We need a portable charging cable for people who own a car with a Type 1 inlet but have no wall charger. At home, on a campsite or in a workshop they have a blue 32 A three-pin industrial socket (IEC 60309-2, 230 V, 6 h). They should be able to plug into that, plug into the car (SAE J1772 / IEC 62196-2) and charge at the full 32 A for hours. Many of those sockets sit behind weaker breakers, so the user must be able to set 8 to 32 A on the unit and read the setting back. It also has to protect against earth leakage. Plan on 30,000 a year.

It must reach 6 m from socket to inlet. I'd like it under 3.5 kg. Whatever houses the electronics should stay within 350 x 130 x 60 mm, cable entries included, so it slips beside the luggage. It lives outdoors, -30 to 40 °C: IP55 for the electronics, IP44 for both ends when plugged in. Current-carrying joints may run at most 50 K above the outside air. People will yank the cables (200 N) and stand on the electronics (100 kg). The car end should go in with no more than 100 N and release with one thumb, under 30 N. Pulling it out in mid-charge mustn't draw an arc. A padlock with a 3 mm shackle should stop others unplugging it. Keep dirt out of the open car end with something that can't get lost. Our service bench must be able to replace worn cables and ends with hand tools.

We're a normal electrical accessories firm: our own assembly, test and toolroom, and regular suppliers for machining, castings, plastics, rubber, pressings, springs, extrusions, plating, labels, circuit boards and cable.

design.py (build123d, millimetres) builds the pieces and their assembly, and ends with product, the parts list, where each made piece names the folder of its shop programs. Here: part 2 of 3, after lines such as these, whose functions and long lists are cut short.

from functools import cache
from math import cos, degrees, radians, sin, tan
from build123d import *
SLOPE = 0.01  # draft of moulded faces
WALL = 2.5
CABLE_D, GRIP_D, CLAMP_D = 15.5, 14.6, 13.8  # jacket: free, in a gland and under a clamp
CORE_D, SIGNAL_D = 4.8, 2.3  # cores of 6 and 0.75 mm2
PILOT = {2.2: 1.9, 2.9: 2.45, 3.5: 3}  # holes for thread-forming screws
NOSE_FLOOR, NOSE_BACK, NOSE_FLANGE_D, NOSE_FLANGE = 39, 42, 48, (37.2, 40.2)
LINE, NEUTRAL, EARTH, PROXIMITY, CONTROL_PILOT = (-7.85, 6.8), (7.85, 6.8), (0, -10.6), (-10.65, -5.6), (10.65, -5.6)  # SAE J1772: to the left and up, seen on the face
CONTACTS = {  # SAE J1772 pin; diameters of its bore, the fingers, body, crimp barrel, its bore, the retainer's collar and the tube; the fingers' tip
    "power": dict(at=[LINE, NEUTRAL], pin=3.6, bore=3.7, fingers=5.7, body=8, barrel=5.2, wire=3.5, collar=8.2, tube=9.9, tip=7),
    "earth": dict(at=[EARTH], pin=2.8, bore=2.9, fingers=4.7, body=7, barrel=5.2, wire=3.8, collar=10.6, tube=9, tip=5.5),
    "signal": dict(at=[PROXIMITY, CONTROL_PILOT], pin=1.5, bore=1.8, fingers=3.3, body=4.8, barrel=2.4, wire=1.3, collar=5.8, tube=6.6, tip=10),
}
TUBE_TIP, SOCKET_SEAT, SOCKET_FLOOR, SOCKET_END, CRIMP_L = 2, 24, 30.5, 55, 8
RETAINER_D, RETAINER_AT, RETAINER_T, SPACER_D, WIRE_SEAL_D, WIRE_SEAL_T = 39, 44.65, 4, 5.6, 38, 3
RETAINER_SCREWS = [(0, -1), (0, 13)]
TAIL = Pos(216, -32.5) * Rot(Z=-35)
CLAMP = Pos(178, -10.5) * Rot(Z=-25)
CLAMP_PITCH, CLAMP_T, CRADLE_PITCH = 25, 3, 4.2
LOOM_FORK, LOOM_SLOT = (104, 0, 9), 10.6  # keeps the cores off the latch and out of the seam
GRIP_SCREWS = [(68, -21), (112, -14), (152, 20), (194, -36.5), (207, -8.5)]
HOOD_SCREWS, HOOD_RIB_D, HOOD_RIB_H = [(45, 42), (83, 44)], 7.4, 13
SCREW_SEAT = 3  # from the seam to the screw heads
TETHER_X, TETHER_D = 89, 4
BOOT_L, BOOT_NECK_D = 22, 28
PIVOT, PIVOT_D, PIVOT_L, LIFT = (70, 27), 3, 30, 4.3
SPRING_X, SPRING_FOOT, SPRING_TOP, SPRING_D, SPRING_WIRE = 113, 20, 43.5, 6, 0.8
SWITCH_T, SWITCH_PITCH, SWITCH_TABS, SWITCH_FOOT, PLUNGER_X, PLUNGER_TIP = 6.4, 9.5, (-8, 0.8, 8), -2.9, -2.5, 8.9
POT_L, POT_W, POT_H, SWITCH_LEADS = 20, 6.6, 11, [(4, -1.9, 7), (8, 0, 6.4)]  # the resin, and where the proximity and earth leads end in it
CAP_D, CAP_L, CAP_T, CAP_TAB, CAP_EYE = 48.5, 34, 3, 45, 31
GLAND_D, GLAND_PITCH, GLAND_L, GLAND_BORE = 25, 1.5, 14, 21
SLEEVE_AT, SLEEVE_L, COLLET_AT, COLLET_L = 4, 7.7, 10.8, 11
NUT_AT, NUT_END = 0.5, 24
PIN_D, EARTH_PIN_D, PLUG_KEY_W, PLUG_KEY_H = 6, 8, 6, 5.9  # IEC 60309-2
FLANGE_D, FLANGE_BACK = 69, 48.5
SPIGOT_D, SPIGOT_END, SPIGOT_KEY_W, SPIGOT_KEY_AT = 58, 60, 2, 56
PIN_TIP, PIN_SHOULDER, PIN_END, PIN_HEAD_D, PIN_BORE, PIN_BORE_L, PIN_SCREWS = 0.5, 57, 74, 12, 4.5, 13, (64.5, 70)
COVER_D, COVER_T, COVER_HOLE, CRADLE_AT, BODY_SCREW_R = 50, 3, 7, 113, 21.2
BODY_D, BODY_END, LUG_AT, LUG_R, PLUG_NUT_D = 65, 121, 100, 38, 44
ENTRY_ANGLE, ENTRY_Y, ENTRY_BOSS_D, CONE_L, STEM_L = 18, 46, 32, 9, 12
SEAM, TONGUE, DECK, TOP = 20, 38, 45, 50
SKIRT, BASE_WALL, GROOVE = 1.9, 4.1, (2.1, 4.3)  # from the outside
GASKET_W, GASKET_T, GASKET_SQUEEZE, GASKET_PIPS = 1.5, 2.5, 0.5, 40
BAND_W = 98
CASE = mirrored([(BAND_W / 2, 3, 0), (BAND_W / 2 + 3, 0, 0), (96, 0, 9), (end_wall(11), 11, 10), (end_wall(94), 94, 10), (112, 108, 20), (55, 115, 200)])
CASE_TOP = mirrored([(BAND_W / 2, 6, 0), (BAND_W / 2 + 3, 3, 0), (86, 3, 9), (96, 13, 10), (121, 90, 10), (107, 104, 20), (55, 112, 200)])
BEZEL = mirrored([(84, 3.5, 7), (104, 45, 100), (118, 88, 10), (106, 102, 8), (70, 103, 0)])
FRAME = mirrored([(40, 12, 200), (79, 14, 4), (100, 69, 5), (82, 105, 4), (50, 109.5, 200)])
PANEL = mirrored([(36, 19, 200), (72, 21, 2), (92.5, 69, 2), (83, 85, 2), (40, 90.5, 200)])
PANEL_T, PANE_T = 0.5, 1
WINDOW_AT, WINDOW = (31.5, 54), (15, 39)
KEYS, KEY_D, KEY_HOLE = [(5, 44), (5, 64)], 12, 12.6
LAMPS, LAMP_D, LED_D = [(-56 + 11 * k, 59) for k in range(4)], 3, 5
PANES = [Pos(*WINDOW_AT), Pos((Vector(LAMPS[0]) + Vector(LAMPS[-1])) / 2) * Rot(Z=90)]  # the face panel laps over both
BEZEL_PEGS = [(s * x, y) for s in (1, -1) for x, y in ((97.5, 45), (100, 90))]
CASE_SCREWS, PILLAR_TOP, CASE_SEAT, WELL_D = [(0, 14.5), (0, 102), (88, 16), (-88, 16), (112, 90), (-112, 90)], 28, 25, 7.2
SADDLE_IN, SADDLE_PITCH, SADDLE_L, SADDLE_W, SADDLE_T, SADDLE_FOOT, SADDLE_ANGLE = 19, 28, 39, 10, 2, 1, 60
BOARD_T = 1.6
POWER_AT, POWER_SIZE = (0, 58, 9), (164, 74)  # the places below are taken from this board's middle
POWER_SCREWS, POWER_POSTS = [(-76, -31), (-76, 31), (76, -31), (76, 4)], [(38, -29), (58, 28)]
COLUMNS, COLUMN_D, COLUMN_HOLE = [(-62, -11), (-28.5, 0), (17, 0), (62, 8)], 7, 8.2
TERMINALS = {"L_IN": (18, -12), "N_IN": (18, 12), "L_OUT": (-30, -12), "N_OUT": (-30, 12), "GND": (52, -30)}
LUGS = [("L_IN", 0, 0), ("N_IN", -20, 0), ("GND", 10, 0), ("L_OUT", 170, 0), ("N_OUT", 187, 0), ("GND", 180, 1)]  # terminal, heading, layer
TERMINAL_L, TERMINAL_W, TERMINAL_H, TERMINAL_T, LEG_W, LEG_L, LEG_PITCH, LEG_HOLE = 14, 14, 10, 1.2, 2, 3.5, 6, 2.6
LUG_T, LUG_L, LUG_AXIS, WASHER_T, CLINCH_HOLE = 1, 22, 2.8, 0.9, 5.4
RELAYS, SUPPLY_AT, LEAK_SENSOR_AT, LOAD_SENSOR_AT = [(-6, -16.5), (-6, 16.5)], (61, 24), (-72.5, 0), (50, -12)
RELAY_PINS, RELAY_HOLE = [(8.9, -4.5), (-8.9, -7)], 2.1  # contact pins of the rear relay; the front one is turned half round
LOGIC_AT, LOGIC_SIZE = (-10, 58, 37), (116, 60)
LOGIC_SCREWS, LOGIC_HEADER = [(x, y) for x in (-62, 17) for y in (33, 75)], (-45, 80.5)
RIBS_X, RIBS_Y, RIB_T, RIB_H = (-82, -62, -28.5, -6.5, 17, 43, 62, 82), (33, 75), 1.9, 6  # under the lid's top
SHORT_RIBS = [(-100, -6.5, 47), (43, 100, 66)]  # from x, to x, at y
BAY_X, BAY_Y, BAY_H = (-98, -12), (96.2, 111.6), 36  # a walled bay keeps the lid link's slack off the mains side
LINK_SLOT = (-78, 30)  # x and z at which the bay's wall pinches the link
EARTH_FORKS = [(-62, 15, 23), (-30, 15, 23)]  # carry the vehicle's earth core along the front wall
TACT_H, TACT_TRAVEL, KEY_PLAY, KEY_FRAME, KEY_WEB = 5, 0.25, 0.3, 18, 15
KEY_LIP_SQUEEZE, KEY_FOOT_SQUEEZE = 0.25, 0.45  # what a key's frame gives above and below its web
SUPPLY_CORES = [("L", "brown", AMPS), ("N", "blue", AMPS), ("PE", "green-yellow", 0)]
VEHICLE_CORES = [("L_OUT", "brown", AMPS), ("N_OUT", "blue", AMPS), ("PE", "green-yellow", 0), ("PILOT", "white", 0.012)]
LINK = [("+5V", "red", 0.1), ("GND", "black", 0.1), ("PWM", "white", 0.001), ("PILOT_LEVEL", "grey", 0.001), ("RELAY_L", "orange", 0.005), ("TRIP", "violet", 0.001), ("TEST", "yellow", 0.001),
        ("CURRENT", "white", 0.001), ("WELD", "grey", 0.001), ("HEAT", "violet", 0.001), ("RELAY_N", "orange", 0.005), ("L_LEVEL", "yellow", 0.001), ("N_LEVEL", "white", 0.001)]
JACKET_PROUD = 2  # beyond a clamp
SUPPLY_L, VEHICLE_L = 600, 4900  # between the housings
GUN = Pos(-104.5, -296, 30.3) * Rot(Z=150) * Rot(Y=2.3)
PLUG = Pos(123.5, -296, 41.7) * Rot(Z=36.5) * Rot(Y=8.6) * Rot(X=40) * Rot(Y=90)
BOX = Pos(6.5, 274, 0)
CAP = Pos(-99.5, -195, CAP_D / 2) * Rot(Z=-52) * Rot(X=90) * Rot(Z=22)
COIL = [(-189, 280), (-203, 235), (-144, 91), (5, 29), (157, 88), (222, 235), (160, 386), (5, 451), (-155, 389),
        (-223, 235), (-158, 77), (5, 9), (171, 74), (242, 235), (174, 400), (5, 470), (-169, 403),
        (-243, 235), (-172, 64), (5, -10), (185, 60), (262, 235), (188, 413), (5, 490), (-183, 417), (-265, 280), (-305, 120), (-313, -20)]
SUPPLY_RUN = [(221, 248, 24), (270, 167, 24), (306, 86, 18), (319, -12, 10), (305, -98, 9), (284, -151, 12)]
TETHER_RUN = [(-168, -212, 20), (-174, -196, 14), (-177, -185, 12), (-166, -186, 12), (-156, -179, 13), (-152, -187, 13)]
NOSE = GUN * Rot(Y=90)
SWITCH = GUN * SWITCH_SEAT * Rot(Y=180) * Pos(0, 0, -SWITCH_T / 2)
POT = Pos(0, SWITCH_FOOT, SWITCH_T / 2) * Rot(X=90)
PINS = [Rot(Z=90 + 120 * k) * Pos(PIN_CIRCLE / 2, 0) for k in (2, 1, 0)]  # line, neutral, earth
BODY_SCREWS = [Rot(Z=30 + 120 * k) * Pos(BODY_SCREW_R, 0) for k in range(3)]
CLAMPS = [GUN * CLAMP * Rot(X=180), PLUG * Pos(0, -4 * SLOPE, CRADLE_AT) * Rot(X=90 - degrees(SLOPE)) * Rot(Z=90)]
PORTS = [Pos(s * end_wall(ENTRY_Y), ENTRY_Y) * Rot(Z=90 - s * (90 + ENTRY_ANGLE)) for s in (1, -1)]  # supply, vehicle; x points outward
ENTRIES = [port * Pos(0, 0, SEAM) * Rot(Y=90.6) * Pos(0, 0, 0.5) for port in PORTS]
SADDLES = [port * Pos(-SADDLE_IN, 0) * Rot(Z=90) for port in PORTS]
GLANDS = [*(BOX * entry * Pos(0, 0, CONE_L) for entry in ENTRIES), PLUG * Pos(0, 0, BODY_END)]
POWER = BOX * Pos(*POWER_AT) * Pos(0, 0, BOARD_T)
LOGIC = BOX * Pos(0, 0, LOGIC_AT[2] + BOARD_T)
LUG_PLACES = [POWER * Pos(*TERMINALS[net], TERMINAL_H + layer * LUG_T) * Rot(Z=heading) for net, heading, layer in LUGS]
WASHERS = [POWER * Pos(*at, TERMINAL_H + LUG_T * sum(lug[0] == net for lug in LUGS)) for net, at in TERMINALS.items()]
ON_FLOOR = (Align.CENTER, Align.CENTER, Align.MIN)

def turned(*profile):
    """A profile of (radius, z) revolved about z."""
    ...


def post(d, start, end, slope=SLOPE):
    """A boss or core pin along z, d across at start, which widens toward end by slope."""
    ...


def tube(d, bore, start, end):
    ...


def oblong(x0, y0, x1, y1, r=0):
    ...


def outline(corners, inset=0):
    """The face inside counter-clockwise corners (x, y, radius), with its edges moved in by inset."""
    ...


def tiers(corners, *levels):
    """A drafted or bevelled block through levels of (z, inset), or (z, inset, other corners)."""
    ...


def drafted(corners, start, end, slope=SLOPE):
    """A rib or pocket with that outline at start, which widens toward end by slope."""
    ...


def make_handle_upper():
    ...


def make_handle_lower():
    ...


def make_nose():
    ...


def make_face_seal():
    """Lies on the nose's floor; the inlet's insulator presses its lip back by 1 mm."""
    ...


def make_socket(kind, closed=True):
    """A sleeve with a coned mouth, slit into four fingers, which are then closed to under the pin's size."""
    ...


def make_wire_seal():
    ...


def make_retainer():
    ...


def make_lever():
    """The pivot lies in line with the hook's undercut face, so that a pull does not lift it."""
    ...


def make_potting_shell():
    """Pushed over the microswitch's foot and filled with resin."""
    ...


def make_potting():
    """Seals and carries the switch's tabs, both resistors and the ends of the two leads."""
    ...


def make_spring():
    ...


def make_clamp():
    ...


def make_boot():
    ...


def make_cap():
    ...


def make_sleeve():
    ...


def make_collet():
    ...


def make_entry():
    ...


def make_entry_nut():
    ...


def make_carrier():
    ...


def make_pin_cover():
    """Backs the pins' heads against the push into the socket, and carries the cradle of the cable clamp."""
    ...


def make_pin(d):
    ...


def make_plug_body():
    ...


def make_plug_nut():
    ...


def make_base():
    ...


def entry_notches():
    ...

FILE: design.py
def make_lid():
    groove, ceiling, bed = TONGUE + GASKET_T - GASKET_SQUEEZE, TOP - PANEL_T - WALL, TOP - PANEL_T
    with BuildPart() as lid:
        add(tiers(CASE, (SEAM, 0), (DECK - 4, 0.25), (DECK, 0, CASE_TOP)))
        add(tiers(FRAME, (DECK, 0), (TOP - 1, 0.1), (TOP, 1)))
        with Locations((0, FRAME[4][1])), GridLocations(22.5, 0, 4, 1):  # grip notches
            add(drafted(oblong(-2, -2.5, 2, 2), TOP - 1.5, TOP, 0.3), mode=Mode.SUBTRACT)
        add(tiers(CASE, (SEAM, SKIRT), (groove, GROOVE[0])), mode=Mode.SUBTRACT)
        add(tiers(CASE, (TONGUE - 1, GROOVE[1] + 0.05), (groove, GROOVE[1])))  # inner wall of the gasket's groove
        add(tiers(CASE, (TONGUE - 1, 6.1), (groove - 0.5, 6.15), (DECK - WALL, 4.5, CASE_TOP)), mode=Mode.SUBTRACT)
        add(tiers(FRAME, (groove, WALL), (ceiling, WALL + 0.1)), mode=Mode.SUBTRACT)
        add(entry_notches(), mode=Mode.SUBTRACT)
        add(tiers(PANEL, (bed, -0.2), (TOP, -0.2)), mode=Mode.SUBTRACT)
        with Locations(CASE_SCREWS):
            add(post(7.4, PILLAR_TOP, DECK - 1))
        with BuildPart():  # ribs, pads over the columns and the two middle bosses, inside the raised frame
            for x in RIBS_X:
                add(drafted(oblong(x - RIB_T / 2, 0, x + RIB_T / 2, 115), ceiling - RIB_H, ceiling + 1))
            for x0, x1, y in (*((-105, 105, y) for y in RIBS_Y), *SHORT_RIBS):
                add(drafted(oblong(x0, y - RIB_T / 2, x1, y + RIB_T / 2), ceiling - RIB_H, ceiling + 1))
            with Locations(POWER_AT[:2]), Locations(COLUMNS):
                add(drafted(oblong(-2.2, -COLUMN_D / 2, 2.2, COLUMN_D / 2, 1.5), LOGIC_AT[2] + BOARD_T, ceiling + 1))
                add(post(2.2, LOGIC_AT[2] + BOARD_T, ceiling, -SLOPE), mode=Mode.SUBTRACT)
            with Locations(CASE_SCREWS[:2]):
                add(post(7.4, PILLAR_TOP, ceiling + 1))
            add(tiers(FRAME, (PILLAR_TOP, 1), (TOP, 1)), mode=Mode.INTERSECT)
        for places, end in ((CASE_SCREWS[:2], ceiling + 0.5), (CASE_SCREWS[2:], DECK - 2)):
            with Locations(places):
                add(post(PILOT[3.5], PILLAR_TOP, end, -SLOPE), mode=Mode.SUBTRACT)
        with Locations(LOGIC_SCREWS):
            add(post(6.4, LOGIC_AT[2] + BOARD_T, ceiling))
            add(post(PILOT[2.9], LOGIC_AT[2] + BOARD_T, ceiling + 1, -SLOPE), mode=Mode.SUBTRACT)
        with Locations(BEZEL_PEGS):
            add(post(6.4, DECK - 6, DECK - 1))
            add(post(2.9, DECK, DECK - 4.5, 0), mode=Mode.SUBTRACT)
        with BuildSketch(Plane.XY.offset(bed)):
            with Locations(WINDOW_AT):
                RectangleRounded(*WINDOW, 1)
            with Locations(KEYS):
                Circle(KEY_HOLE / 2)
            with Locations(LAMPS):
                Circle(LED_D / 2 + 0.3)
        extrude(amount=-WALL, mode=Mode.SUBTRACT)
        with BuildSketch(Plane.XY.offset(bed)), Locations(PANES):
            RectangleRounded(WINDOW[0] + 5.4, WINDOW[1] + 5.4, 2.2)
        extrude(amount=-PANE_T, mode=Mode.SUBTRACT)
    return lid.part


def make_gasket():
    """Pips wedge it upright in the middle of the lid's groove."""
    middle = sum(GROOVE) / 2
    path = outline(CASE, middle).wire()
    with BuildPart() as gasket:
        with BuildSketch():
            add(outline(CASE, middle - GASKET_W / 2))
            add(outline(CASE, middle + GASKET_W / 2), mode=Mode.SUBTRACT)
            with Locations([path @ ((k + 0.5) / GASKET_PIPS) for k in range(GASKET_PIPS)]):
                Circle(GROOVE[1] - middle + 0.15)
        extrude(amount=GASKET_T)
    return gasket.part


def make_screw_plug():
    """Seals the well of a case screw with two lips."""
    r = WELL_D / 2
    return turned((0, 0), (r + 0.1, 0), *(point for z in (1.5, 4) for point in ((r + 0.1, z - 0.8), (r + 0.5, z), (r + 0.1, z + 0.8))), (r - 0.4, 5.5), (0, 5.5))


def make_bezel():
    with BuildPart() as bezel:
        with BuildSketch(Plane.YZ):  # the band, which clips under the base
            Polygon((2.2, 2.5), (2.9, 2.5), (4.3, 4.8), (4.3, 5.45), (2.9, 5.45), (2.9, DECK - 3.8), (5.7, DECK), (10, DECK), (10, DECK + 3), (4, DECK + 1.5),
                    (1.6, DECK - 1), (0.9, DECK - 4), (0.5, 5), align=None)
        extrude(amount=BAND_W / 2, both=True)
        add(drafted(oblong(0.2 - BAND_W / 2, -2, BAND_W / 2 - 0.2, 12), 0, TOP, -SLOPE), mode=Mode.INTERSECT)
        add(tiers(BEZEL, (DECK, 0), (DECK + 1.5, 0.1), (DECK + 4, 5)))
        add(tiers(FRAME, (DECK, -0.2), (TOP, -0.3)), mode=Mode.SUBTRACT)
        with Locations(BEZEL_PEGS):
            add(turned((0, DECK), (1.3, DECK), (1.25, DECK - 3), (1, DECK - 4), (0, DECK - 4)))
    return bezel.part


def make_panel():
    with BuildPart() as panel:
        with BuildSketch():
            add(outline(PANEL))
            with Locations(WINDOW_AT):
                RectangleRounded(*WINDOW, 1, mode=Mode.SUBTRACT)
            with Locations((KEYS[0][0], WINDOW_AT[1])):
                RectangleRounded(KEY_D + 4, WINDOW[1], 4, mode=Mode.SUBTRACT)
            with Locations(LAMPS):
                Circle(LAMP_D / 2 + 0.2, mode=Mode.SUBTRACT)
        extrude(amount=PANEL_T)
    return panel.part


def make_pane():
    with BuildPart() as pane:
        with BuildSketch():
            RectangleRounded(WINDOW[0] + 5, WINDOW[1] + 5, 2)
        extrude(amount=PANE_T)
    return pane.part


def make_key():
    """Flush with the face. It hangs on a thin web in a frame, which the logic board presses against the lid from inside."""
    r, foot, top = KEY_D / 2, LOGIC_AT[2] + BOARD_T - (TOP - PANEL_T - WALL), WALL + PANEL_T
    tip, frame, web = foot + TACT_H + KEY_PLAY, *(oblong(-w / 2, -w / 2, w / 2, w / 2, w / 2 - r) for w in (KEY_FRAME, KEY_WEB))
    with BuildPart() as key:
        add(tiers(frame, (foot - KEY_FOOT_SQUEEZE, 0), (-1, 0), (KEY_LIP_SQUEEZE, 0.3)))
        add(tiers(web, (foot - KEY_FOOT_SQUEEZE, 0), (-1.5, 0)), mode=Mode.SUBTRACT)
        add(tiers(web, (-1, 0), (KEY_LIP_SQUEEZE, -0.3)), mode=Mode.SUBTRACT)
        add(turned((0, tip), (1.75, tip), (2.5, -1.2), (r, -1.2), (r, top - 0.4), (r - 0.4, top), (0, top)))
    return key.part


def make_saddle():
    rise, slant = CLAMP_D / 2 - SADDLE_FOOT + SADDLE_T / 2, radians(SADDLE_ANGLE)
    top = (CLAMP_D + SADDLE_T) / 2 * tan(slant / 2)
    path = [(SADDLE_L / 2, SADDLE_T / 2), (top + (rise - SADDLE_T / 2) / tan(slant), SADDLE_T / 2), (top, rise)]
    with BuildPart() as saddle:
        with BuildSketch(Plane.XZ):
            with BuildLine():
                FilletPolyline(*path, *((-x, z) for x, z in reversed(path)), radius=1.5 * SADDLE_T)
            trace(line_width=SADDLE_T)
        extrude(amount=SADDLE_W / 2, both=True)
        with GridLocations(SADDLE_PITCH, 0, 2, 1):
            Hole(1.7)
    return saddle.part


def make_terminal():
    t = TERMINAL_T
    with BuildPart() as terminal:
        with BuildSketch(Plane.XZ):
            RectangleRounded(TERMINAL_L, 2 * TERMINAL_H, 2 * t)
            RectangleRounded(TERMINAL_L - 2 * t, 2 * (TERMINAL_H - t), t, mode=Mode.SUBTRACT)
        extrude(amount=TERMINAL_W / 2, both=True)
        split(bisect_by=Plane.XY)
        with Locations((0, 0, -LEG_L)), GridLocations(TERMINAL_L - t, LEG_PITCH, 2, 2):
            Box(t, LEG_W, LEG_L, align=ON_FLOOR)
        Hole(CLINCH_HOLE / 2)
    return terminal.part


def make_power_board():
    with BuildPart() as board:
        with BuildSketch():
            RectangleRounded(*POWER_SIZE, 3)
            with Locations(POWER_SCREWS):
                Circle(1.6, mode=Mode.SUBTRACT)
            with Locations(*TERMINALS.values()), GridLocations(TERMINAL_L - TERMINAL_T, LEG_PITCH, 2, 2):
                Circle(LEG_HOLE / 2, mode=Mode.SUBTRACT)
            for relay, side in zip(RELAYS, (-1, 1)):
                with Locations(relay), Locations([(side * x, side * y) for x, y in RELAY_PINS]):
                    Circle(RELAY_HOLE / 2, mode=Mode.SUBTRACT)
            with Locations(COLUMNS):
                Circle(COLUMN_HOLE / 2, mode=Mode.SUBTRACT)
        extrude(amount=BOARD_T)
    return board.part


def make_logic_board():
    with BuildPart() as board:
        with BuildSketch():
            with Locations(LOGIC_AT[:2]):
                RectangleRounded(*LOGIC_SIZE, 3)
            with Locations(LOGIC_SCREWS):
                Circle(1.6, mode=Mode.SUBTRACT)
        extrude(amount=BOARD_T)
    return board.part


# ---- Bought parts


def make_screw(d, length, head_d, head_h, point):
    with BuildPart() as screw:
        add(turned((0, -length), (d / 2 - point / 2, -length), (d / 2, point - length), (d / 2, 0), (head_d / 2, 0), (head_d / 2, head_h), (0, head_h)))
        fillet(screw.edges().sort_by(Axis.Z)[-1], head_h / 2)
        with BuildSketch(Plane.XY.offset(head_h)):
            Rectangle(d, d / 4)
            Rectangle(d / 4, d)
        extrude(amount=-head_h / 2, mode=Mode.SUBTRACT)
    return screw.part


def make_tapping_screw(d, length):
    return make_screw(d, length, 1.9 * d, 0.83 * d, 0.8 * d)


def make_set_screw():
    with BuildPart() as screw:
        add(turned((0, -6), (1.5, -6), (2, -5.5), (2, 0), (0, 0)))
        with BuildSketch():
            RegularPolygon(1, 6, major_radius=False)
        extrude(amount=-2, mode=Mode.SUBTRACT)
    return screw.part


def make_clinch_nut():
    return turned((2, -0.9), (CLINCH_HOLE / 2, -0.9), (CLINCH_HOLE / 2, 0), (3.95, 0), (3.95, 2), (2, 2))


def make_pivot():
    with BuildPart() as pin:
        Cylinder(PIVOT_D / 2, PIVOT_L, align=ON_FLOOR)
        chamfer(pin.edges().filter_by(GeomType.CIRCLE), 0.3)
    return pin.part


def make_o_ring(bore, cord):
    with BuildPart() as ring:
        Torus((bore + cord) / 2, cord / 2)
    return ring.part


def make_locknut():
    with BuildPart() as nut:
        with BuildSketch():
            RegularPolygon(16, 6, major_radius=False, rotation=30)
            Circle(GLAND_D / 2, mode=Mode.SUBTRACT)
        extrude(amount=-6)
    return nut.part


def make_switch_case():
    with BuildPart() as case:
        with BuildSketch():
            add(outline(oblong(-9.9, SWITCH_FOOT, 9.9, 7.3, 0.4)))
            with GridLocations(SWITCH_PITCH, 0, 2, 1):
                Circle(2.35 / 2, mode=Mode.SUBTRACT)
        extrude(amount=SWITCH_T)
        add(Pos(PLUNGER_X, 0, SWITCH_T / 2) * Rot(X=-90) * post(2.1, 5.1, 8, 0), mode=Mode.SUBTRACT)
    return case.part


def make_switch_plunger():
    with BuildPart() as plunger:
        add(Pos(PLUNGER_X, 0, SWITCH_T / 2) * Rot(X=-90) * post(2, 6.1, PLUNGER_TIP, 0))
        fillet(plunger.edges().sort_by(Axis.Y)[-1], 0.9)
    return plunger.part


def make_switch_tabs():
    with BuildPart() as tabs:
        with Locations([(x, -6.1, SWITCH_T / 2) for x in SWITCH_TABS]):
            Box(0.5, 6.4, 3.2)
    return tabs.part


def make_resistor(start, end, side):
    """Below the switch, its leads at two places along it, against one edge of the tabs."""
    with BuildPart() as resistor:
        with BuildLine():
            FilletPolyline((start, 0), (start, -3), (end, -3), (end, 0), radius=1)
        with BuildSketch(Plane.XZ), Locations((start, 0)):
            Circle(0.3)
        sweep()
        with Locations(((start + end) / 2, -3)):
            Cylinder(1.25, 6.5, rotation=(0, 90, 0))
    return Pos(0, -8, SWITCH_T / 2 + side * 1.88) * resistor.part


def make_release_resistor():
    return make_resistor(SWITCH_TABS[0], SWITCH_TABS[2], 1)


def make_proximity_resistor():
    return make_resistor(SWITCH_TABS[0], SWITCH_LEADS[0][0], -1)


def make_lug():
    with BuildPart() as lug:
        with BuildSketch():
            Circle(4.75)
            Rectangle(8.1, 4.8, align=(Align.MIN, Align.CENTER))
            Circle(2.15, mode=Mode.SUBTRACT)
        extrude(amount=LUG_T)
        add(Pos(0, 0, LUG_AXIS) * Rot(Y=90) * turned((1.8, 7.5), (2.7, 7.5), (2.7, 8.3), (3.35, 8.3), (3.35, LUG_L), (2.5, LUG_L), (2.5, 13.7), (1.8, 13.7)))
    return lug.part


def make_ferrule():
    """With the strands in it, pressed into half of a pin's bore by the two screws."""
    with BuildPart() as ferrule:
        add(post(PIN_BORE, PIN_END - 12, PIN_END, 0))
        split(bisect_by=Plane.YZ, keep=Keep.BOTTOM)
    return ferrule.part


def make_crimp_sleeve(kind, core):
    """Shrunk from the retainer's collar over the barrel onto the core."""
    barrel, collar, start = CONTACTS[kind]["barrel"] / 2, CONTACTS[kind]["collar"] / 2, RETAINER_AT + RETAINER_T
    inside = [(collar + 0.06, start), (collar + 0.02, start + 4.2), (max(barrel, core / 2) + 0.1, SOCKET_END), (core / 2, SOCKET_END + 1), (core / 2, SOCKET_END + 6)]
    return turned(*inside, *((r + 0.8, z) for r, z in reversed(inside)))


def make_module(length, width, height):
    """The case of a relay or supply that stands on a board."""
    with BuildPart() as module:
        Box(length, width, height, align=ON_FLOOR)
        fillet(module.edges().filter_by(Axis.Z), 1)
    return module.part


def make_sensor(thickness, d, window):
    centre = TERMINAL_H + LUG_AXIS
    with BuildPart() as sensor:
        with BuildSketch(Plane.YZ):
            Rectangle(0.8 * d, centre, align=(Align.CENTER, Align.MIN))
            with Locations((0, centre)):
                Circle(d / 2)
                Circle(window / 2, mode=Mode.SUBTRACT)
        extrude(amount=thickness / 2, both=True)
    return sensor.part


def make_display():
    with BuildPart() as display:
        with Locations((0, 0, 4)):
            Box(12, 38, 3, align=ON_FLOOR)
        with GridLocations(0, 35, 1, 2):
            Box(10, 2.5, 4, align=ON_FLOOR)
    return display.part


def make_tact_body():
    with BuildPart() as body:
        Box(6, 6, 3.5, align=ON_FLOOR)
        with GridLocations(0, 4.5, 1, 2):
            Box(9, 0.7, 0.3, align=ON_FLOOR)
        add(post(3.7, 2.7 - TACT_TRAVEL, 3.5, 0), mode=Mode.SUBTRACT)
    return body.part


def make_tact_button():
    return post(3.5, 2.7, TACT_H, 0)


def at(place, *point):
    return list((place * Pos(*point)).position)


def way(place, *direction):
    return list((place * Pos(*direction)).position - place.position)


def copies(name, last, first=1):
    return [f"{name}-{k}" for k in range(first, last + 1)]


def put(names, place, direction, travel=60):
    return {"put": [names] if isinstance(names, str) else names, "from": way(place, *direction), "travel": travel}


def thread(male, d, pitch, start, end):
    return {"male": male, "d": d, "pitch": pitch, "from": [0, 0, start], "to": [0, 0, end]}


def made(folder, material, finish, **more):
    return {"folder": folder, "material": material, "finish": finish, **more}


def bought(name, material, finish, grams, **more):
    return {"bought": name, "material": material, "finish": finish, "grams": grams, **more}


def cable(d, finish, *points):
    """A smooth run through the points, which leaves each one along the mean of its two chords."""
    chords = [(Vector(*b) - Vector(*a)).normalized() for a, b in zip(points, points[1:])]
    ways = [(a + b).normalized() for a, b in zip(chords[:1] + chords, chords + chords[-1:])]
    return {"d": d, "finish": finish, "through": [["frame", list(p), list(w)] for p, w in zip(points, ways)]}


def wire_end(on, by, place, point, out, **more):
    return {"on": on, "by": by, "at": at(place, *point), "along" if by == "strip" else "out": way(place, *out), **more}


def hold(by, place, point, along, **more):
    return {"by": by, "at": at(place, *point), "along": way(place, *along), **more}


def led(place, *points):
    return [at(place, *point) for point in points]


def dressed(*via):
    return {"via": list(via), "dressed": True}


def lying(start, points, end):
    """The way of a cable that is laid in a fair curve from one hold to the next."""
    first, last = ([Vector(grip["at"]) + Vector(grip["along"]) * s for s in reach] for grip, reach in ((start, (0, 10)), (end, (-10, 0))))
    curve = Spline(*first, *points, *last)
    steps = round(curve.length / 40)
    return [list(curve @ (k / steps)) for k in range(1, steps)]


def sheathed(kind, cores, first, second):
    """A cable between two housings, and its cores from the jacket's ends on to their terminals."""
    sizes = ["6 mm2" if net != "PILOT" else "0.75 mm2" for net, _, _ in cores]
    return {"cables": [{"kind": kind, "d": CABLE_D, "from": f"{first} jacket", "to": f"{second} jacket",
                        "cores": [[net, net, net, f"{colour} {size}", amps] for (net, colour, amps), size in zip(cores, sizes)]}],
            "wires": [[net, f"{side} jacket.{net}", f"{side} {net}.1", f"{size} flex 105 C {colour}", amps] for side in (first, second) for (net, colour, amps), size in zip(cores, sizes)]}


THREADS = {
    "plug_body": [thread(True, GLAND_D, GLAND_PITCH, BODY_END, BODY_END + GLAND_L)],
    "entry": [thread(True, GLAND_D, GLAND_PITCH, -STEM_L, -2.5), thread(True, GLAND_D, GLAND_PITCH, CONE_L, CONE_L + GLAND_L)],
    "nut": [thread(False, GLAND_D, GLAND_PITCH, NUT_AT, 15.5)],
}

if __name__ == "__main__":
    power_socket, signal_socket, power_pin, clamp = make_socket("power"), make_socket("signal"), make_pin(PIN_D), make_clamp()
    entry, entry_nut, sleeve, collet, locknut, entry_ring = make_entry(), make_entry_nut(), make_sleeve(), make_collet(), make_locknut(), make_o_ring(GLAND_D, 2)
    saddle, terminal, lug, relay, washer = make_saddle(), make_terminal(), make_lug(), make_module(27.4, 31.8, 20), tube(7.6, 4.1, 0, WASHER_T)
    screw_plug, key, pane, tact_body, tact_button = make_screw_plug(), make_key(), make_pane(), make_tact_body(), make_tact_button()
    hood_screw, short_screw, screw, long_screw, body_screw, case_screw = (make_tapping_screw(*size) for size in ((2.2, 9.5), (2.9, 8), (2.9, 9.5), (2.9, 13), (2.9, 16), (3.5, 16)))
    terminal_screw, ferrule, clinch_nut, set_screw, over = make_screw(4, 8, 8, 3.1, 0.5), make_ferrule(), make_clinch_nut(), make_set_screw(), Rot(X=180)
    power_sleeve, signal_sleeve, cord_stop = make_crimp_sleeve("power", CORE_D), make_crimp_sleeve("signal", SIGNAL_D), tube(6.5, TETHER_D - 0.5, 0, 5)
    assembly = Compound(children=[
        BOX * make_base(),  # Base-1
        BOX * make_lid(),  # Lid-1
        BOX * Pos(0, 0, TONGUE - GASKET_SQUEEZE) * make_gasket(),  # Gasket-1
        BOX * make_bezel(),  # Bezel-1
        BOX * Pos(0, 0, TOP - PANEL_T) * make_panel(),  # Face panel-1
        *[BOX * place * Pos(0, 0, TOP - PANEL_T - PANE_T) * pane for place in PANES],  # Window
        *[BOX * Pos(*p, TOP - PANEL_T - WALL) * key for p in KEYS],  # Key
        *[BOX * Pos(*p, CASE_SEAT) * over * case_screw for p in CASE_SCREWS],  # Case screw
        *[BOX * Pos(*p, 0.3) * screw_plug for p in CASE_SCREWS],  # Screw plug
        *[BOX * place * entry for place in ENTRIES],  # Cable entry
        *[BOX * place * Pos(0, 0, -1) * entry_ring for place in ENTRIES],  # Entry O-ring
        *[BOX * place * Pos(0, 0, -0.5 - BASE_WALL) * locknut for place in ENTRIES],  # Locknut
        *[place * entry_nut for place in GLANDS[:2]],  # Gland nut
        *[place * Pos(0, 0, SLEEVE_AT) * sleeve for place in GLANDS],  # Gland seal
        *[place * Pos(0, 0, COLLET_AT) * collet for place in GLANDS],  # Cable collet
        *[BOX * place * Pos(0, 0, SEAM + SADDLE_FOOT) * saddle for place in SADDLES],  # Saddle clamp
        *[BOX * place * Pos(s * SADDLE_PITCH / 2, 0, SEAM + SADDLE_FOOT + SADDLE_T) * screw for place in SADDLES for s in (1, -1)],  # Saddle screw
        BOX * Pos(*POWER_AT) * make_power_board(),  # Power board-1
        *[POWER * Pos(*p) * short_screw for p in POWER_SCREWS],  # Power board screw
        *[POWER * Pos(*p) * terminal for p in TERMINALS.values()],  # Terminal
        *[POWER * Pos(*p, TERMINAL_H - TERMINAL_T) * over * clinch_nut for p in TERMINALS.values()],  # Terminal nut
        *[place * lug for place in LUG_PLACES],  # Ring lug
        *[place * washer for place in WASHERS],  # Lock washer
        *[place * Pos(0, 0, WASHER_T) * terminal_screw for place in WASHERS],  # Terminal screw
        *[POWER * Pos(*p) * relay for p in RELAYS],  # Relay
        POWER * Pos(*SUPPLY_AT) * make_module(37, 24, 15),  # Auxiliary supply-1
        POWER * Pos(*LEAK_SENSOR_AT) * make_sensor(12, 25, 13.5),  # Leakage sensor-1
        POWER * Pos(*LOAD_SENSOR_AT) * make_sensor(11, 22, 10.5),  # Load sensor-1
        BOX * Pos(0, 0, LOGIC_AT[2]) * make_logic_board(),  # Logic board-1
        *[LOGIC * Pos(*p, -BOARD_T) * over * screw for p in LOGIC_SCREWS],  # Logic board screw
        LOGIC * Pos(*WINDOW_AT) * make_display(),  # Display-1
        *[LOGIC * Pos(*p) * tact_body for p in KEYS],  # Tactile switch body
        *[LOGIC * Pos(*p) * tact_button for p in KEYS],  # Tactile switch button
        GUN * make_handle_upper(),  # Handle upper half-1
        GUN * make_handle_lower(),  # Handle lower half-1
        *[GUN * Pos(*p, -SCREW_SEAT) * over * screw for p in GRIP_SCREWS],  # Handle screw
        *[GUN * Pos(*p, -SCREW_SEAT) * over * hood_screw for p in HOOD_SCREWS],  # Hood screw
        NOSE * make_nose(),  # Nose-1
        NOSE * make_face_seal(),  # Face seal-1
        *[NOSE * Pos(*p) * power_socket for p in CONTACTS["power"]["at"]],  # Power contact
        NOSE * Pos(*EARTH) * make_socket("earth"),  # Earth contact-1
        *[NOSE * Pos(*p) * signal_socket for p in CONTACTS["signal"]["at"]],  # Signal contact
        NOSE * Pos(0, 0, NOSE_BACK) * make_wire_seal(),  # Wire seal-1
        NOSE * Pos(0, 0, RETAINER_AT) * make_retainer(),  # Contact retainer-1
        *[NOSE * Pos(*p, RETAINER_AT + RETAINER_T) * long_screw for p in RETAINER_SCREWS],  # Retainer screw
        *[NOSE * Pos(*p) * power_sleeve for p in CONTACTS["power"]["at"]],  # Power sleeve
        NOSE * Pos(*EARTH) * make_crimp_sleeve("earth", CORE_D + SIGNAL_D),  # Earth sleeve-1
        *[NOSE * Pos(*p) * signal_sleeve for p in CONTACTS["signal"]["at"]],  # Signal sleeve
        GUN * Rot(X=-90) * make_lever(),  # Latch lever-1
        GUN * Pos(*PIVOT, -PIVOT_L / 2) * make_pivot(),  # Pivot pin-1
        GUN * Pos(SPRING_X, SPRING_FOOT) * Rot(X=-90) * make_spring(),  # Latch spring-1
        SWITCH * make_switch_case(),  # Microswitch case-1
        SWITCH * make_switch_plunger(),  # Microswitch plunger-1
        SWITCH * make_switch_tabs(),  # Microswitch terminals-1
        SWITCH * make_release_resistor(),  # Release resistor-1
        SWITCH * make_proximity_resistor(),  # Proximity resistor-1
        SWITCH * POT * make_potting_shell(),  # Potting shell-1
        SWITCH * POT * make_potting(),  # Potting-1
        *[place * clamp for place in CLAMPS],  # Cable clamp
        *[place * Pos(0, s * CLAMP_PITCH / 2, CLAMP_T) * long_screw for place in CLAMPS for s in (1, -1)],  # Clamp screw
        GUN * TAIL * Rot(Y=90) * make_boot(),  # Boot-1
        CAP * make_cap(),  # Cap-1
        GUN * Pos(TETHER_X, -20.5) * Rot(X=-90) * cord_stop,  # Cord stop-1
        CAP * Pos(-CAP_EYE, 0, CAP_L - CAP_T) * over * cord_stop,  # Cord stop-2
        PLUG * make_carrier(),  # Plug shroud-1
        *[PLUG * place * power_pin for place in PINS[:2]],  # Power pin
        PLUG * PINS[2] * make_pin(EARTH_PIN_D),  # Earth pin-1
        *[PLUG * place * ferrule for place in PINS],  # Ferrule
        *[PLUG * place * Pos(PIN_HEAD_D / 2, 0, z) * Rot(Y=90) * set_screw for place in PINS for z in PIN_SCREWS],  # Pin screw
        PLUG * Pos(0, 0, PIN_END) * make_pin_cover(),  # Pin cover-1
        PLUG * Pos(0, 0, PIN_END + COVER_T) * long_screw,  # Cover screw-1
        PLUG * Pos(0, 0, FLANGE_BACK + 0.6) * make_o_ring(SPIGOT_D, 1.5),  # Plug O-ring-1
        PLUG * make_plug_body(),  # Plug body-1
        *[PLUG * place * Pos(0, 0, PIN_END - COVER_T) * over * body_screw for place in BODY_SCREWS],  # Body screw
        GLANDS[2] * make_plug_nut(),  # Plug nut-1
    ])

    UP, DOWN = (0, 0, 1), (0, 0, -1)
    KEY_TILT = 5  # 0.7 mm of stroke: the play, the switch's travel and what the stem gives
    BLACK, WHITE, BLUE = "#303033 plastic", "#f0f0f0 plastic", "#1487e0 plastic"
    MICROSWITCH, TACT = "sealed subminiature microswitch IP67, 20 x 10 x 6.4, gold contacts 0.1 A 30 V, solder", "tactile switch 6 x 6 x 5, surface mount, 1.6 N"
    sleeves = [*copies("Power sleeve", 2), "Earth sleeve-1", *copies("Signal sleeve", 2)]
    tether = cable(TETHER_D, "black rubber", at(GUN, TETHER_X, -15, 0), at(GUN, TETHER_X, -27, 0), *TETHER_RUN, *(at(CAP, -CAP_EYE, 0, CAP_L + z) for z in (2, -CAP_T, -9)))

    # Each jacket is sealed where it enters and clamped behind that; every earth core has more slack than line and neutral
    OUT, IN = (1, 0, 0), (-1, 0, 0)
    inlet, outlet = (BOX * port * Pos(-SADDLE_IN, 0, SEAM) for port in PORTS)
    rib, bite = (CRADLE_PITCH / 2, 0, 0), (0, 0, COLLET_AT + COLLET_L - 0.5)  # where a clamp and a collet grip
    box_jacket, wire_z = (-SADDLE_W / 2 - JACKET_PROUD, 0, 0.3), TERMINAL_H + LUG_AXIS
    anchored = ["box jacket", 9.1, "saddle", 47.7, "box gland"]
    rings = [wire_end(f"Terminal-{list(TERMINALS).index(net) + 1}", "ring M4", place, (LUG_L, 0, LUG_AXIS), OUT, row=UP, drawn=name, after=name)
             for (net, _, _), place, name in zip(LUGS, LUG_PLACES, copies("Ring lug", 6))]
    barrels = [at(place, LUG_L + 3, 0, LUG_AXIS) for place in LUG_PLACES]  # each core runs straight into its lug

    def socket(name, contact):
        """A core crimped into a contact's barrel; the earth's is bored for its core and the switch's lead together."""
        return wire_end(name, "ferrule", NOSE, (*contact, SOCKET_END), UP, drawn=name, fitted_in_place=True)

    vehicle_holds = {
        "saddle": hold("Saddle clamp-2", outlet, rib, OUT, after="Saddle screw-3"), "box gland": hold("Cable collet-2", GLANDS[1], bite, UP, after="Gland nut-2"),
        "boot": hold("Boot-1", GUN * TAIL, (BOOT_L - 3, 0, 0), IN), "clamp": hold("Cable clamp-1", GUN * CLAMP, rib, IN, after="Clamp screw-1"),
        "handle fork": hold("Handle upper half-1", GUN, LOOM_FORK, IN),
        **{f"earth fork {k}": hold("Base-1", BOX, seat, OUT, after="Saddle screw-3") for k, seat in enumerate(EARTH_FORKS, 1)}}
    vehicle_cable = {
        "name": "Vehicle cable", "after": "Boot-1", "holds": vehicle_holds,
        "ends": {"box L_OUT": rings[3], "box N_OUT": rings[4], "box PE": rings[5], "box PILOT": {"board": "Power board-1", "ref": "J6", "after": "Saddle screw-3"},
                 "box jacket": wire_end("Base-1", "strip", outlet, box_jacket, IN), "handle jacket": wire_end("Handle upper half-1", "strip", GUN * CLAMP, (-4 - JACKET_PROUD, 0, 0), IN),
                 "handle L_OUT": socket("Power contact-1", LINE), "handle N_OUT": socket("Power contact-2", NEUTRAL), "handle PE": socket("Earth contact-1", EARTH),
                 "handle PILOT": socket("Signal contact-2", CONTROL_PILOT), "handle PROXIMITY": socket("Signal contact-1", PROXIMITY),
                 **{name: wire_end(on, "solder", SWITCH * POT, lead, UP) for name, on, lead in zip(("resistor", "switch"), ("Proximity resistor-1", "Microswitch terminals-1"), SWITCH_LEADS)}},
        "runs": [
            dressed("box jacket", 43, *led(POWER, (-88, -2.5, 9.6), (-78, -2.8, 12), (-64, -2.8, wire_z)), barrels[3], "box L_OUT"),  # line and neutral pass the leakage sensor together
            dressed("box jacket", 44, *led(POWER, (-88, -2, 9.6), (-78, 2.8, 12), (-66, 2.8, wire_z)), barrels[4], "box N_OUT"),
            dressed("box jacket", 136, *led(outlet, (-21, 0, 0), (-21, -27, 6), (4, -27, 13), (2, 13, 13)), at(POWER, -72, -43, 14), "earth fork 1", 32, "earth fork 2",
                    62, *led(POWER, (-23, -43, 14), (-8, -35.3, 14), (8, -35.3, 14)), barrels[5], "box PE"),  # a loop over the saddle, then past the sensor along the front wall
            ["box jacket", 40, *led(POWER, (-85.5, -3, 4), (-91, -7, -3), (-93, -14, 0)), "box PILOT"],
            [*anchored, VEHICLE_L, *lying(vehicle_holds["box gland"], [(*p, CABLE_D / 2) for p in COIL], vehicle_holds["boot"]), "boot", 61, "clamp", 8.1, "handle jacket"],
            dressed("handle jacket", 73, *led(GUN, (163, -3.5, 0), (149, -6, 10), (128, -6, 10), (113, 0, 8)), "handle fork"),  # beside the switch, clear of the lever's cam
            ["handle fork", 50, "handle L_OUT"], ["handle fork", 53, "handle N_OUT"], ["handle fork", 54, "handle PILOT"], ["handle fork", 50, "handle PROXIMITY"],
            ["handle fork", 58, *led(GUN, (80, -13, -6)), "handle PE"],
            dressed("resistor", 75, *led(GUN, (152.5, -3.4, 1.9), (156, 12, 6), (141, 8.5, 10.5), (122, 6.5, 10.5), (111, 0, 8)), "handle fork"),
            dressed("switch", 86, *led(GUN, (154, -7.9, 0), (160, 13, 4), (143, 8.5, 7.6), (122, 6.5, 7.6), (111, 0, 8)), "handle fork")],
        **sheathed("3x6 + 1x0.75 flex EV cable 450/750 V 105 C", VEHICLE_CORES, "box", "handle")}
    vehicle_cable["wires"] += [["PROXIMITY", "resistor.1", "handle PROXIMITY.1", "0.75 mm2 flex 105 C red", 0.01], ["PE", "switch.1", "handle PE.1", "0.75 mm2 flex 105 C green-yellow", 0.01]]

    supply_holds = {
        "saddle": hold("Saddle clamp-1", inlet, rib, OUT, after="Saddle screw-1"), "box gland": hold("Cable collet-1", GLANDS[0], bite, UP, after="Gland nut-1"),
        "plug gland": hold("Cable collet-3", GLANDS[2], bite, DOWN, after="Plug nut-1"), "clamp": hold("Cable clamp-2", PLUG, (0, 0, CRADLE_AT + 2), DOWN, after="Clamp screw-3")}
    supply_cable = {
        "name": "Supply cable", "after": "Ferrule-1", "holds": supply_holds,
        "ends": {"box L": rings[0], "box N": rings[1], "box PE": rings[2],
                 "box jacket": wire_end("Base-1", "strip", inlet, box_jacket, IN), "plug jacket": wire_end("Pin cover-1", "strip", PLUG, (0, 0, CRADLE_AT - 4 - JACKET_PROUD), DOWN),
                 **{f"plug {net}": wire_end(on, "ferrule", PLUG * pin, (0, 0, PIN_END), UP, drawn=name)
                    for (net, _, _), on, pin, name in zip(SUPPLY_CORES, ("Power pin-1", "Power pin-2", "Earth pin-1"), PINS, copies("Ferrule", 3))}},
        "runs": [
            dressed("box jacket", 56, *led(POWER, (86, -1.7, 9.5), (66, -12, wire_z)), barrels[0], "box L"),  # only the line passes the load sensor
            dressed("box jacket", 57, *led(POWER, (86, -1.5, 9.5), (68, 1, 16), (54, 1.5, 16)), barrels[1], "box N"),
            dressed("box jacket", 118, *led(inlet, (-21, 0, 0), (-21, 27, 6), (4, 27, 13), (3, -16, 13)), barrels[2], "box PE"),
            [*anchored, SUPPLY_L, *lying(supply_holds["box gland"], SUPPLY_RUN, supply_holds["plug gland"]), "plug gland", 27.3, "clamp", 8, "plug jacket"],
            ["plug jacket", 36.5, "plug L"], ["plug jacket", 36.5, "plug N"],
            dressed("plug jacket", 41, *led(PLUG, (0, 0, 103.5), (0, 4.5, 98), (0, 11.5, 96.5), (0, 16, 91), (0, 16, 84), (0, 12.5, 78)), "plug PE")],
        **sheathed("3x6 flex EV cable 450/750 V 105 C", SUPPLY_CORES, "box", "plug")}

    lid_link = {  # long enough to be plugged with the lid held off; its slack drops into the bay
        "name": "Lid link", "after": "Gland nut-2", "holds": {"slot": hold("Base-1", BOX, (LINK_SLOT[0], BAY_Y[0] + 0.6, LINK_SLOT[1]), (0, 1, 0))},
        "ends": {"power": {"board": "Power board-1", "ref": "J7"}, "logic": {"board": "Logic board-1", "ref": "J1"}},
        "runs": [{"via": ["power", 44, *led(POWER, (-53, 31, 18), (-71, 29, 20)), "slot", 95, *led(POWER, (-78, 46, 13), (-73, 45, 0), (-61, 45, -4), (-49, 45, 1), (-45, 46, 14), (-45, 43, 27)), "logic"], "cover": "grey sleeve"}],
        "wires": [[net, f"power.{pin}", f"logic.{pin}", f"AWG26 105 C {colour}", amps] for pin, (net, colour, amps) in enumerate(LINK, 1)]}

    product = {
        "name": "Portable EV charging cable, 32 A, CEE plug to Type 1",
        "yearly": 30000,
        "pieces": {
            "Base": made("base", "PC V0", BLACK),
            "Lid": made("lid", "PC V0", BLACK),
            "Gasket": made("gasket", "silicone", "grey rubber"),
            "Screw plug": made("screw_plug", "silicone", "black rubber"),
            "Bezel": made("bezel", "PC V0", BLUE),
            "Face panel": made("panel", "PET", "#dcdce0 plastic"),
            "Window": made("window", "PC", "clear"),
            "Key": made("key", "silicone", "#e4e4e6 rubber"),
            "Cable entry": made("entry", "PA6-GF30", BLACK, threads=THREADS["entry"]),
            "Gland nut": made("gland_nut", "PA6-GF30", BLACK, threads=THREADS["nut"]),
            "Gland seal": made("gland_seal", "rubber EPDM", "black rubber"),
            "Cable collet": made("collet", "PA6", WHITE),
            "Saddle clamp": made("saddle", "steel DC01", "zinc steel"),
            "Terminal": made("terminal", "brass C260", "tin"),
            "Power board": made("power_board", "FR4", "green"),
            "Logic board": made("logic_board", "FR4", "green"),
            "Handle upper half": made("handle_upper", "PC-ABS V0", WHITE),
            "Handle lower half": made("handle_lower", "PC-ABS V0", WHITE),
            "Nose": made("nose", "PA6-GF30 V0", BLACK),
            "Face seal": made("face_seal", "silicone", "black rubber"),
            "Power contact": made("power_contact", "phosphor bronze", "silver"),
            "Earth contact": made("earth_contact", "phosphor bronze", "silver"),
            "Signal contact": made("signal_contact", "phosphor bronze", "silver"),
            "Wire seal": made("wire_seal", "silicone", "#c8501e rubber"),
            "Contact retainer": made("retainer", "PA6-GF30 V0", BLACK),
            "Latch lever": made("lever", "PA6-GF30", BLACK),
            "Potting shell": made("potting_shell", "PC-ABS V0", BLACK),
            "Potting": made("potting", "cast polyurethane", "black plastic"),
            "Latch spring": made("spring", "stainless steel 304", "stainless steel"),
            "Cable clamp": made("clamp", "PA6-GF30", BLACK),
            "Boot": made("boot", "rubber EPDM", "black rubber"),
            "Cap": made("cap", "rubber EPDM", "#343434 rubber"),
            "Plug shroud": made("shroud", "PA6-GF30 V0", BLUE),
            "Power pin": made("power_pin", "brass C360", "nickel"),
            "Earth pin": made("earth_pin", "brass C360", "nickel"),
            "Pin cover": made("pin_cover", "PA6-GF30 V0", BLUE),
            "Plug body": made("plug_body", "PA6 V0", WHITE, threads=THREADS["plug_body"]),
            "Plug nut": made("plug_nut", "PA6 V0", WHITE, threads=THREADS["nut"]),
            **{name: {"bought": "TAPPING 2.9x9.5"} for name in ("Saddle screw", "Logic board screw")},
            "Case screw": {"bought": "TAPPING 3.5x16"},
            "Power board screw": {"bought": "TAPPING 2.9x8"},
            "Cover screw": {"bought": "TAPPING 2.9x13"},
            **{name: {"bought": f"TAPPING {size}", "finish": "stainless steel"} for name, size in (
                ("Handle screw", "2.9x9.5"), ("Hood screw", "2.2x9.5"), ("Retainer screw", "2.9x13"), ("Clamp screw", "2.9x13"), ("Body screw", "2.9x16"))},
            "Terminal screw": {"bought": "ISO7045 M4x8"},
            "Terminal nut": {"bought": "CLINCH M4"},
            "Pin screw": {"bought": "ISO4026 M4x6", "finish": "zinc steel"},
            "Pivot pin": {"bought": f"ISO2338 {PIVOT_D}x{PIVOT_L}", "finish": "stainless steel"},
            "Entry O-ring": {"bought": "ORING 25x2"},
            "Plug O-ring": {"bought": "ORING 58x1.5"},
            "Locknut": bought("gland locknut M25 x 1.5, nylon", "pa6", BLACK, 3, threads=[thread(False, GLAND_D, GLAND_PITCH, 0, -6)]),
            "Lock washer": bought("spring lock washer M4, DIN 127 B, 4.1 x 7.6 x 0.9", "spring steel", "zinc steel", 0.2),
            "Ring lug": bought("crimp ring terminal M4, yellow, 4-6 mm2, nylon sleeve for 105 C", "copper, tinned", "tin", 1.7),
            "Ferrule": bought("wire end ferrule 6 mm2 x 12, DIN 46228-1", "copper, tinned", "tin", 0.3),
            "Power sleeve": bought("heat-shrink sleeve 12/3, adhesive lined", "polyolefin", "black plastic", 0.3),
            "Earth sleeve": bought("heat-shrink sleeve 16/4, adhesive lined", "polyolefin", "black plastic", 0.4),
            "Signal sleeve": bought("heat-shrink sleeve 8/2, adhesive lined", "polyolefin", "black plastic", 0.15),
            "Cord stop": bought("crimp stop sleeve for 4 mm cord", "aluminium", "black paint", 0.3),
            "Relay": bought("power relay, normally open, 40 A 277 V, coil 12 V 0.9 W", "pbt", BLACK, 30),
            "Auxiliary supply": bought("AC-DC power supply module 230 V to 12 V 4 W, -40 to 85 C", "pbt", BLACK, 20),
            "Leakage sensor": bought("residual current sensor 30 mA AC, 6 mA DC, 5 V, with test winding", "pbt", BLACK, 20),
            "Load sensor": bought("current transformer 50 A, 1000 to 1", "pbt", BLACK, 9),
            "Display": bought("OLED display module 0.91 inch, 128 x 32, I2C, 5 V 0.1 W", "glass", "#8c8c94 plastic", 3),
            "Tactile switch body": bought(TACT, "pa6", "black plastic", 0.25),
            "Tactile switch button": bought(TACT, "pom", "grey plastic", 0.03),
            "Microswitch case": bought(MICROSWITCH, "pbt", "black plastic", 1.3),
            "Microswitch plunger": bought(MICROSWITCH, "pbt", "red plastic", 0.02),
            "Microswitch terminals": bought(MICROSWITCH, "brass", "silver-plated", 0.28),
            "Release resistor": bought("resistor 330 ohm 0.5 W, axial", "ceramic", "#c8b088 paint", 0.3),
            "Proximity resistor": bought("resistor 150 ohm 0.5 W, axial", "ceramic", "#c8b088 paint", 0.3),
        },
        "bodies": {"frame": ["Base-1"], "lever": ["Latch lever-1"], "plunger": ["Microswitch plunger-1"],
                   **{f"button {k}": [f"Tactile switch button-{k}"] for k in (1, 2)}},
        "joins": [
            ["Bezel-1", "Base-1", "snap"], ["Gasket-1", "Lid-1", "press"], ["Face seal-1", "Nose-1", "press"],
            *(["Potting-1", name, "glue"] for name in ("Potting shell-1", "Microswitch case-1", "Release resistor-1", "Proximity resistor-1")),
            *([name, "Contact retainer-1", "glue"] for name in sleeves),  # shrunk on, and sealed by their own hot-melt lining
            *([name, "Base-1", "press"] for name in copies("Screw plug", 6)),
            *([name, "Lid-1", "glue"] for name in ("Bezel-1", "Face panel-1", *copies("Window", 2))),
            *([name, "Plug shroud-1", "press"] for name in (*copies("Power pin", 2), "Earth pin-1")),
            *([f"Terminal nut-{k}", f"Terminal-{k}", "press"] for k in range(1, 6)),
            *([name, "Power board-1", "solder"] for name in (*copies("Terminal", 5), *copies("Relay", 2), "Auxiliary supply-1", "Leakage sensor-1", "Load sensor-1")),
            *([name, "Logic board-1", "solder"] for name in ("Display-1", *copies("Tactile switch body", 2))),
            *([name, "Microswitch terminals-1", "solder"] for name in ("Release resistor-1", "Proximity resistor-1")),
        ],
        "joints": [
            {"name": "latch", "type": "hinge", "on": "frame", "moves": "lever", "at": at(GUN, *PIVOT, 0), "axis": way(GUN, *DOWN), "range": [0, LIFT]},
            {"name": "proximity", "type": "slide", "on": "frame", "moves": "plunger", "at": at(SWITCH, PLUNGER_X, PLUNGER_TIP, SWITCH_T / 2), "axis": way(SWITCH, 0, -1, 0), "range": [0, 1]},
            *({"name": f"click {k}", "type": "slide", "on": "frame", "moves": f"button {k}", "at": at(LOGIC, *p, TACT_H), "axis": DOWN, "range": [0, TACT_TRAVEL]} for k, p in enumerate(KEYS, 1)),
        ],
        "limbs": [{"name": f"press {k}", "of": f"Key-{k}", "box": [[-6.5, -6.5, -4], [6.5, 6.5, 5]], "at": at(BOX, x - KEY_WEB / 2, y, TOP - 4.2), "axis": (0, 1, 0), "range": [0, KEY_TILT]}
                  for k, (x, y) in enumerate(KEYS, 1)],
        "stops": [{"joint": "latch", "at": angle, "between": ["Latch lever-1", "Handle upper half-1"]} for angle in (0, LIFT)],  # both halves carry the stops
        "followers": [{"joint": "proximity", "between": ["Microswitch plunger-1", "Latch lever-1"], "toward": -1},
                      *({"joint": f"click {k}", "between": [f"Tactile switch button-{k}", f"press {k}"], "toward": -1} for k in (1, 2))],
        "springs": [{"copy": "Latch spring-1", "from": ["frame", at(GUN, SPRING_X, SPRING_FOOT, 0)], "to": ["lever", at(GUN, SPRING_X, SPRING_TOP, 0)]}],
        "cables": [tether],
        "harnesses": [vehicle_cable, supply_cable, lid_link],
        "order": [  # nuts, collets, seals, boot, plug body, sleeves and retainer are threaded on the cables before contacts, ferrules and lugs are crimped on
            put("Base-1", BOX, UP),
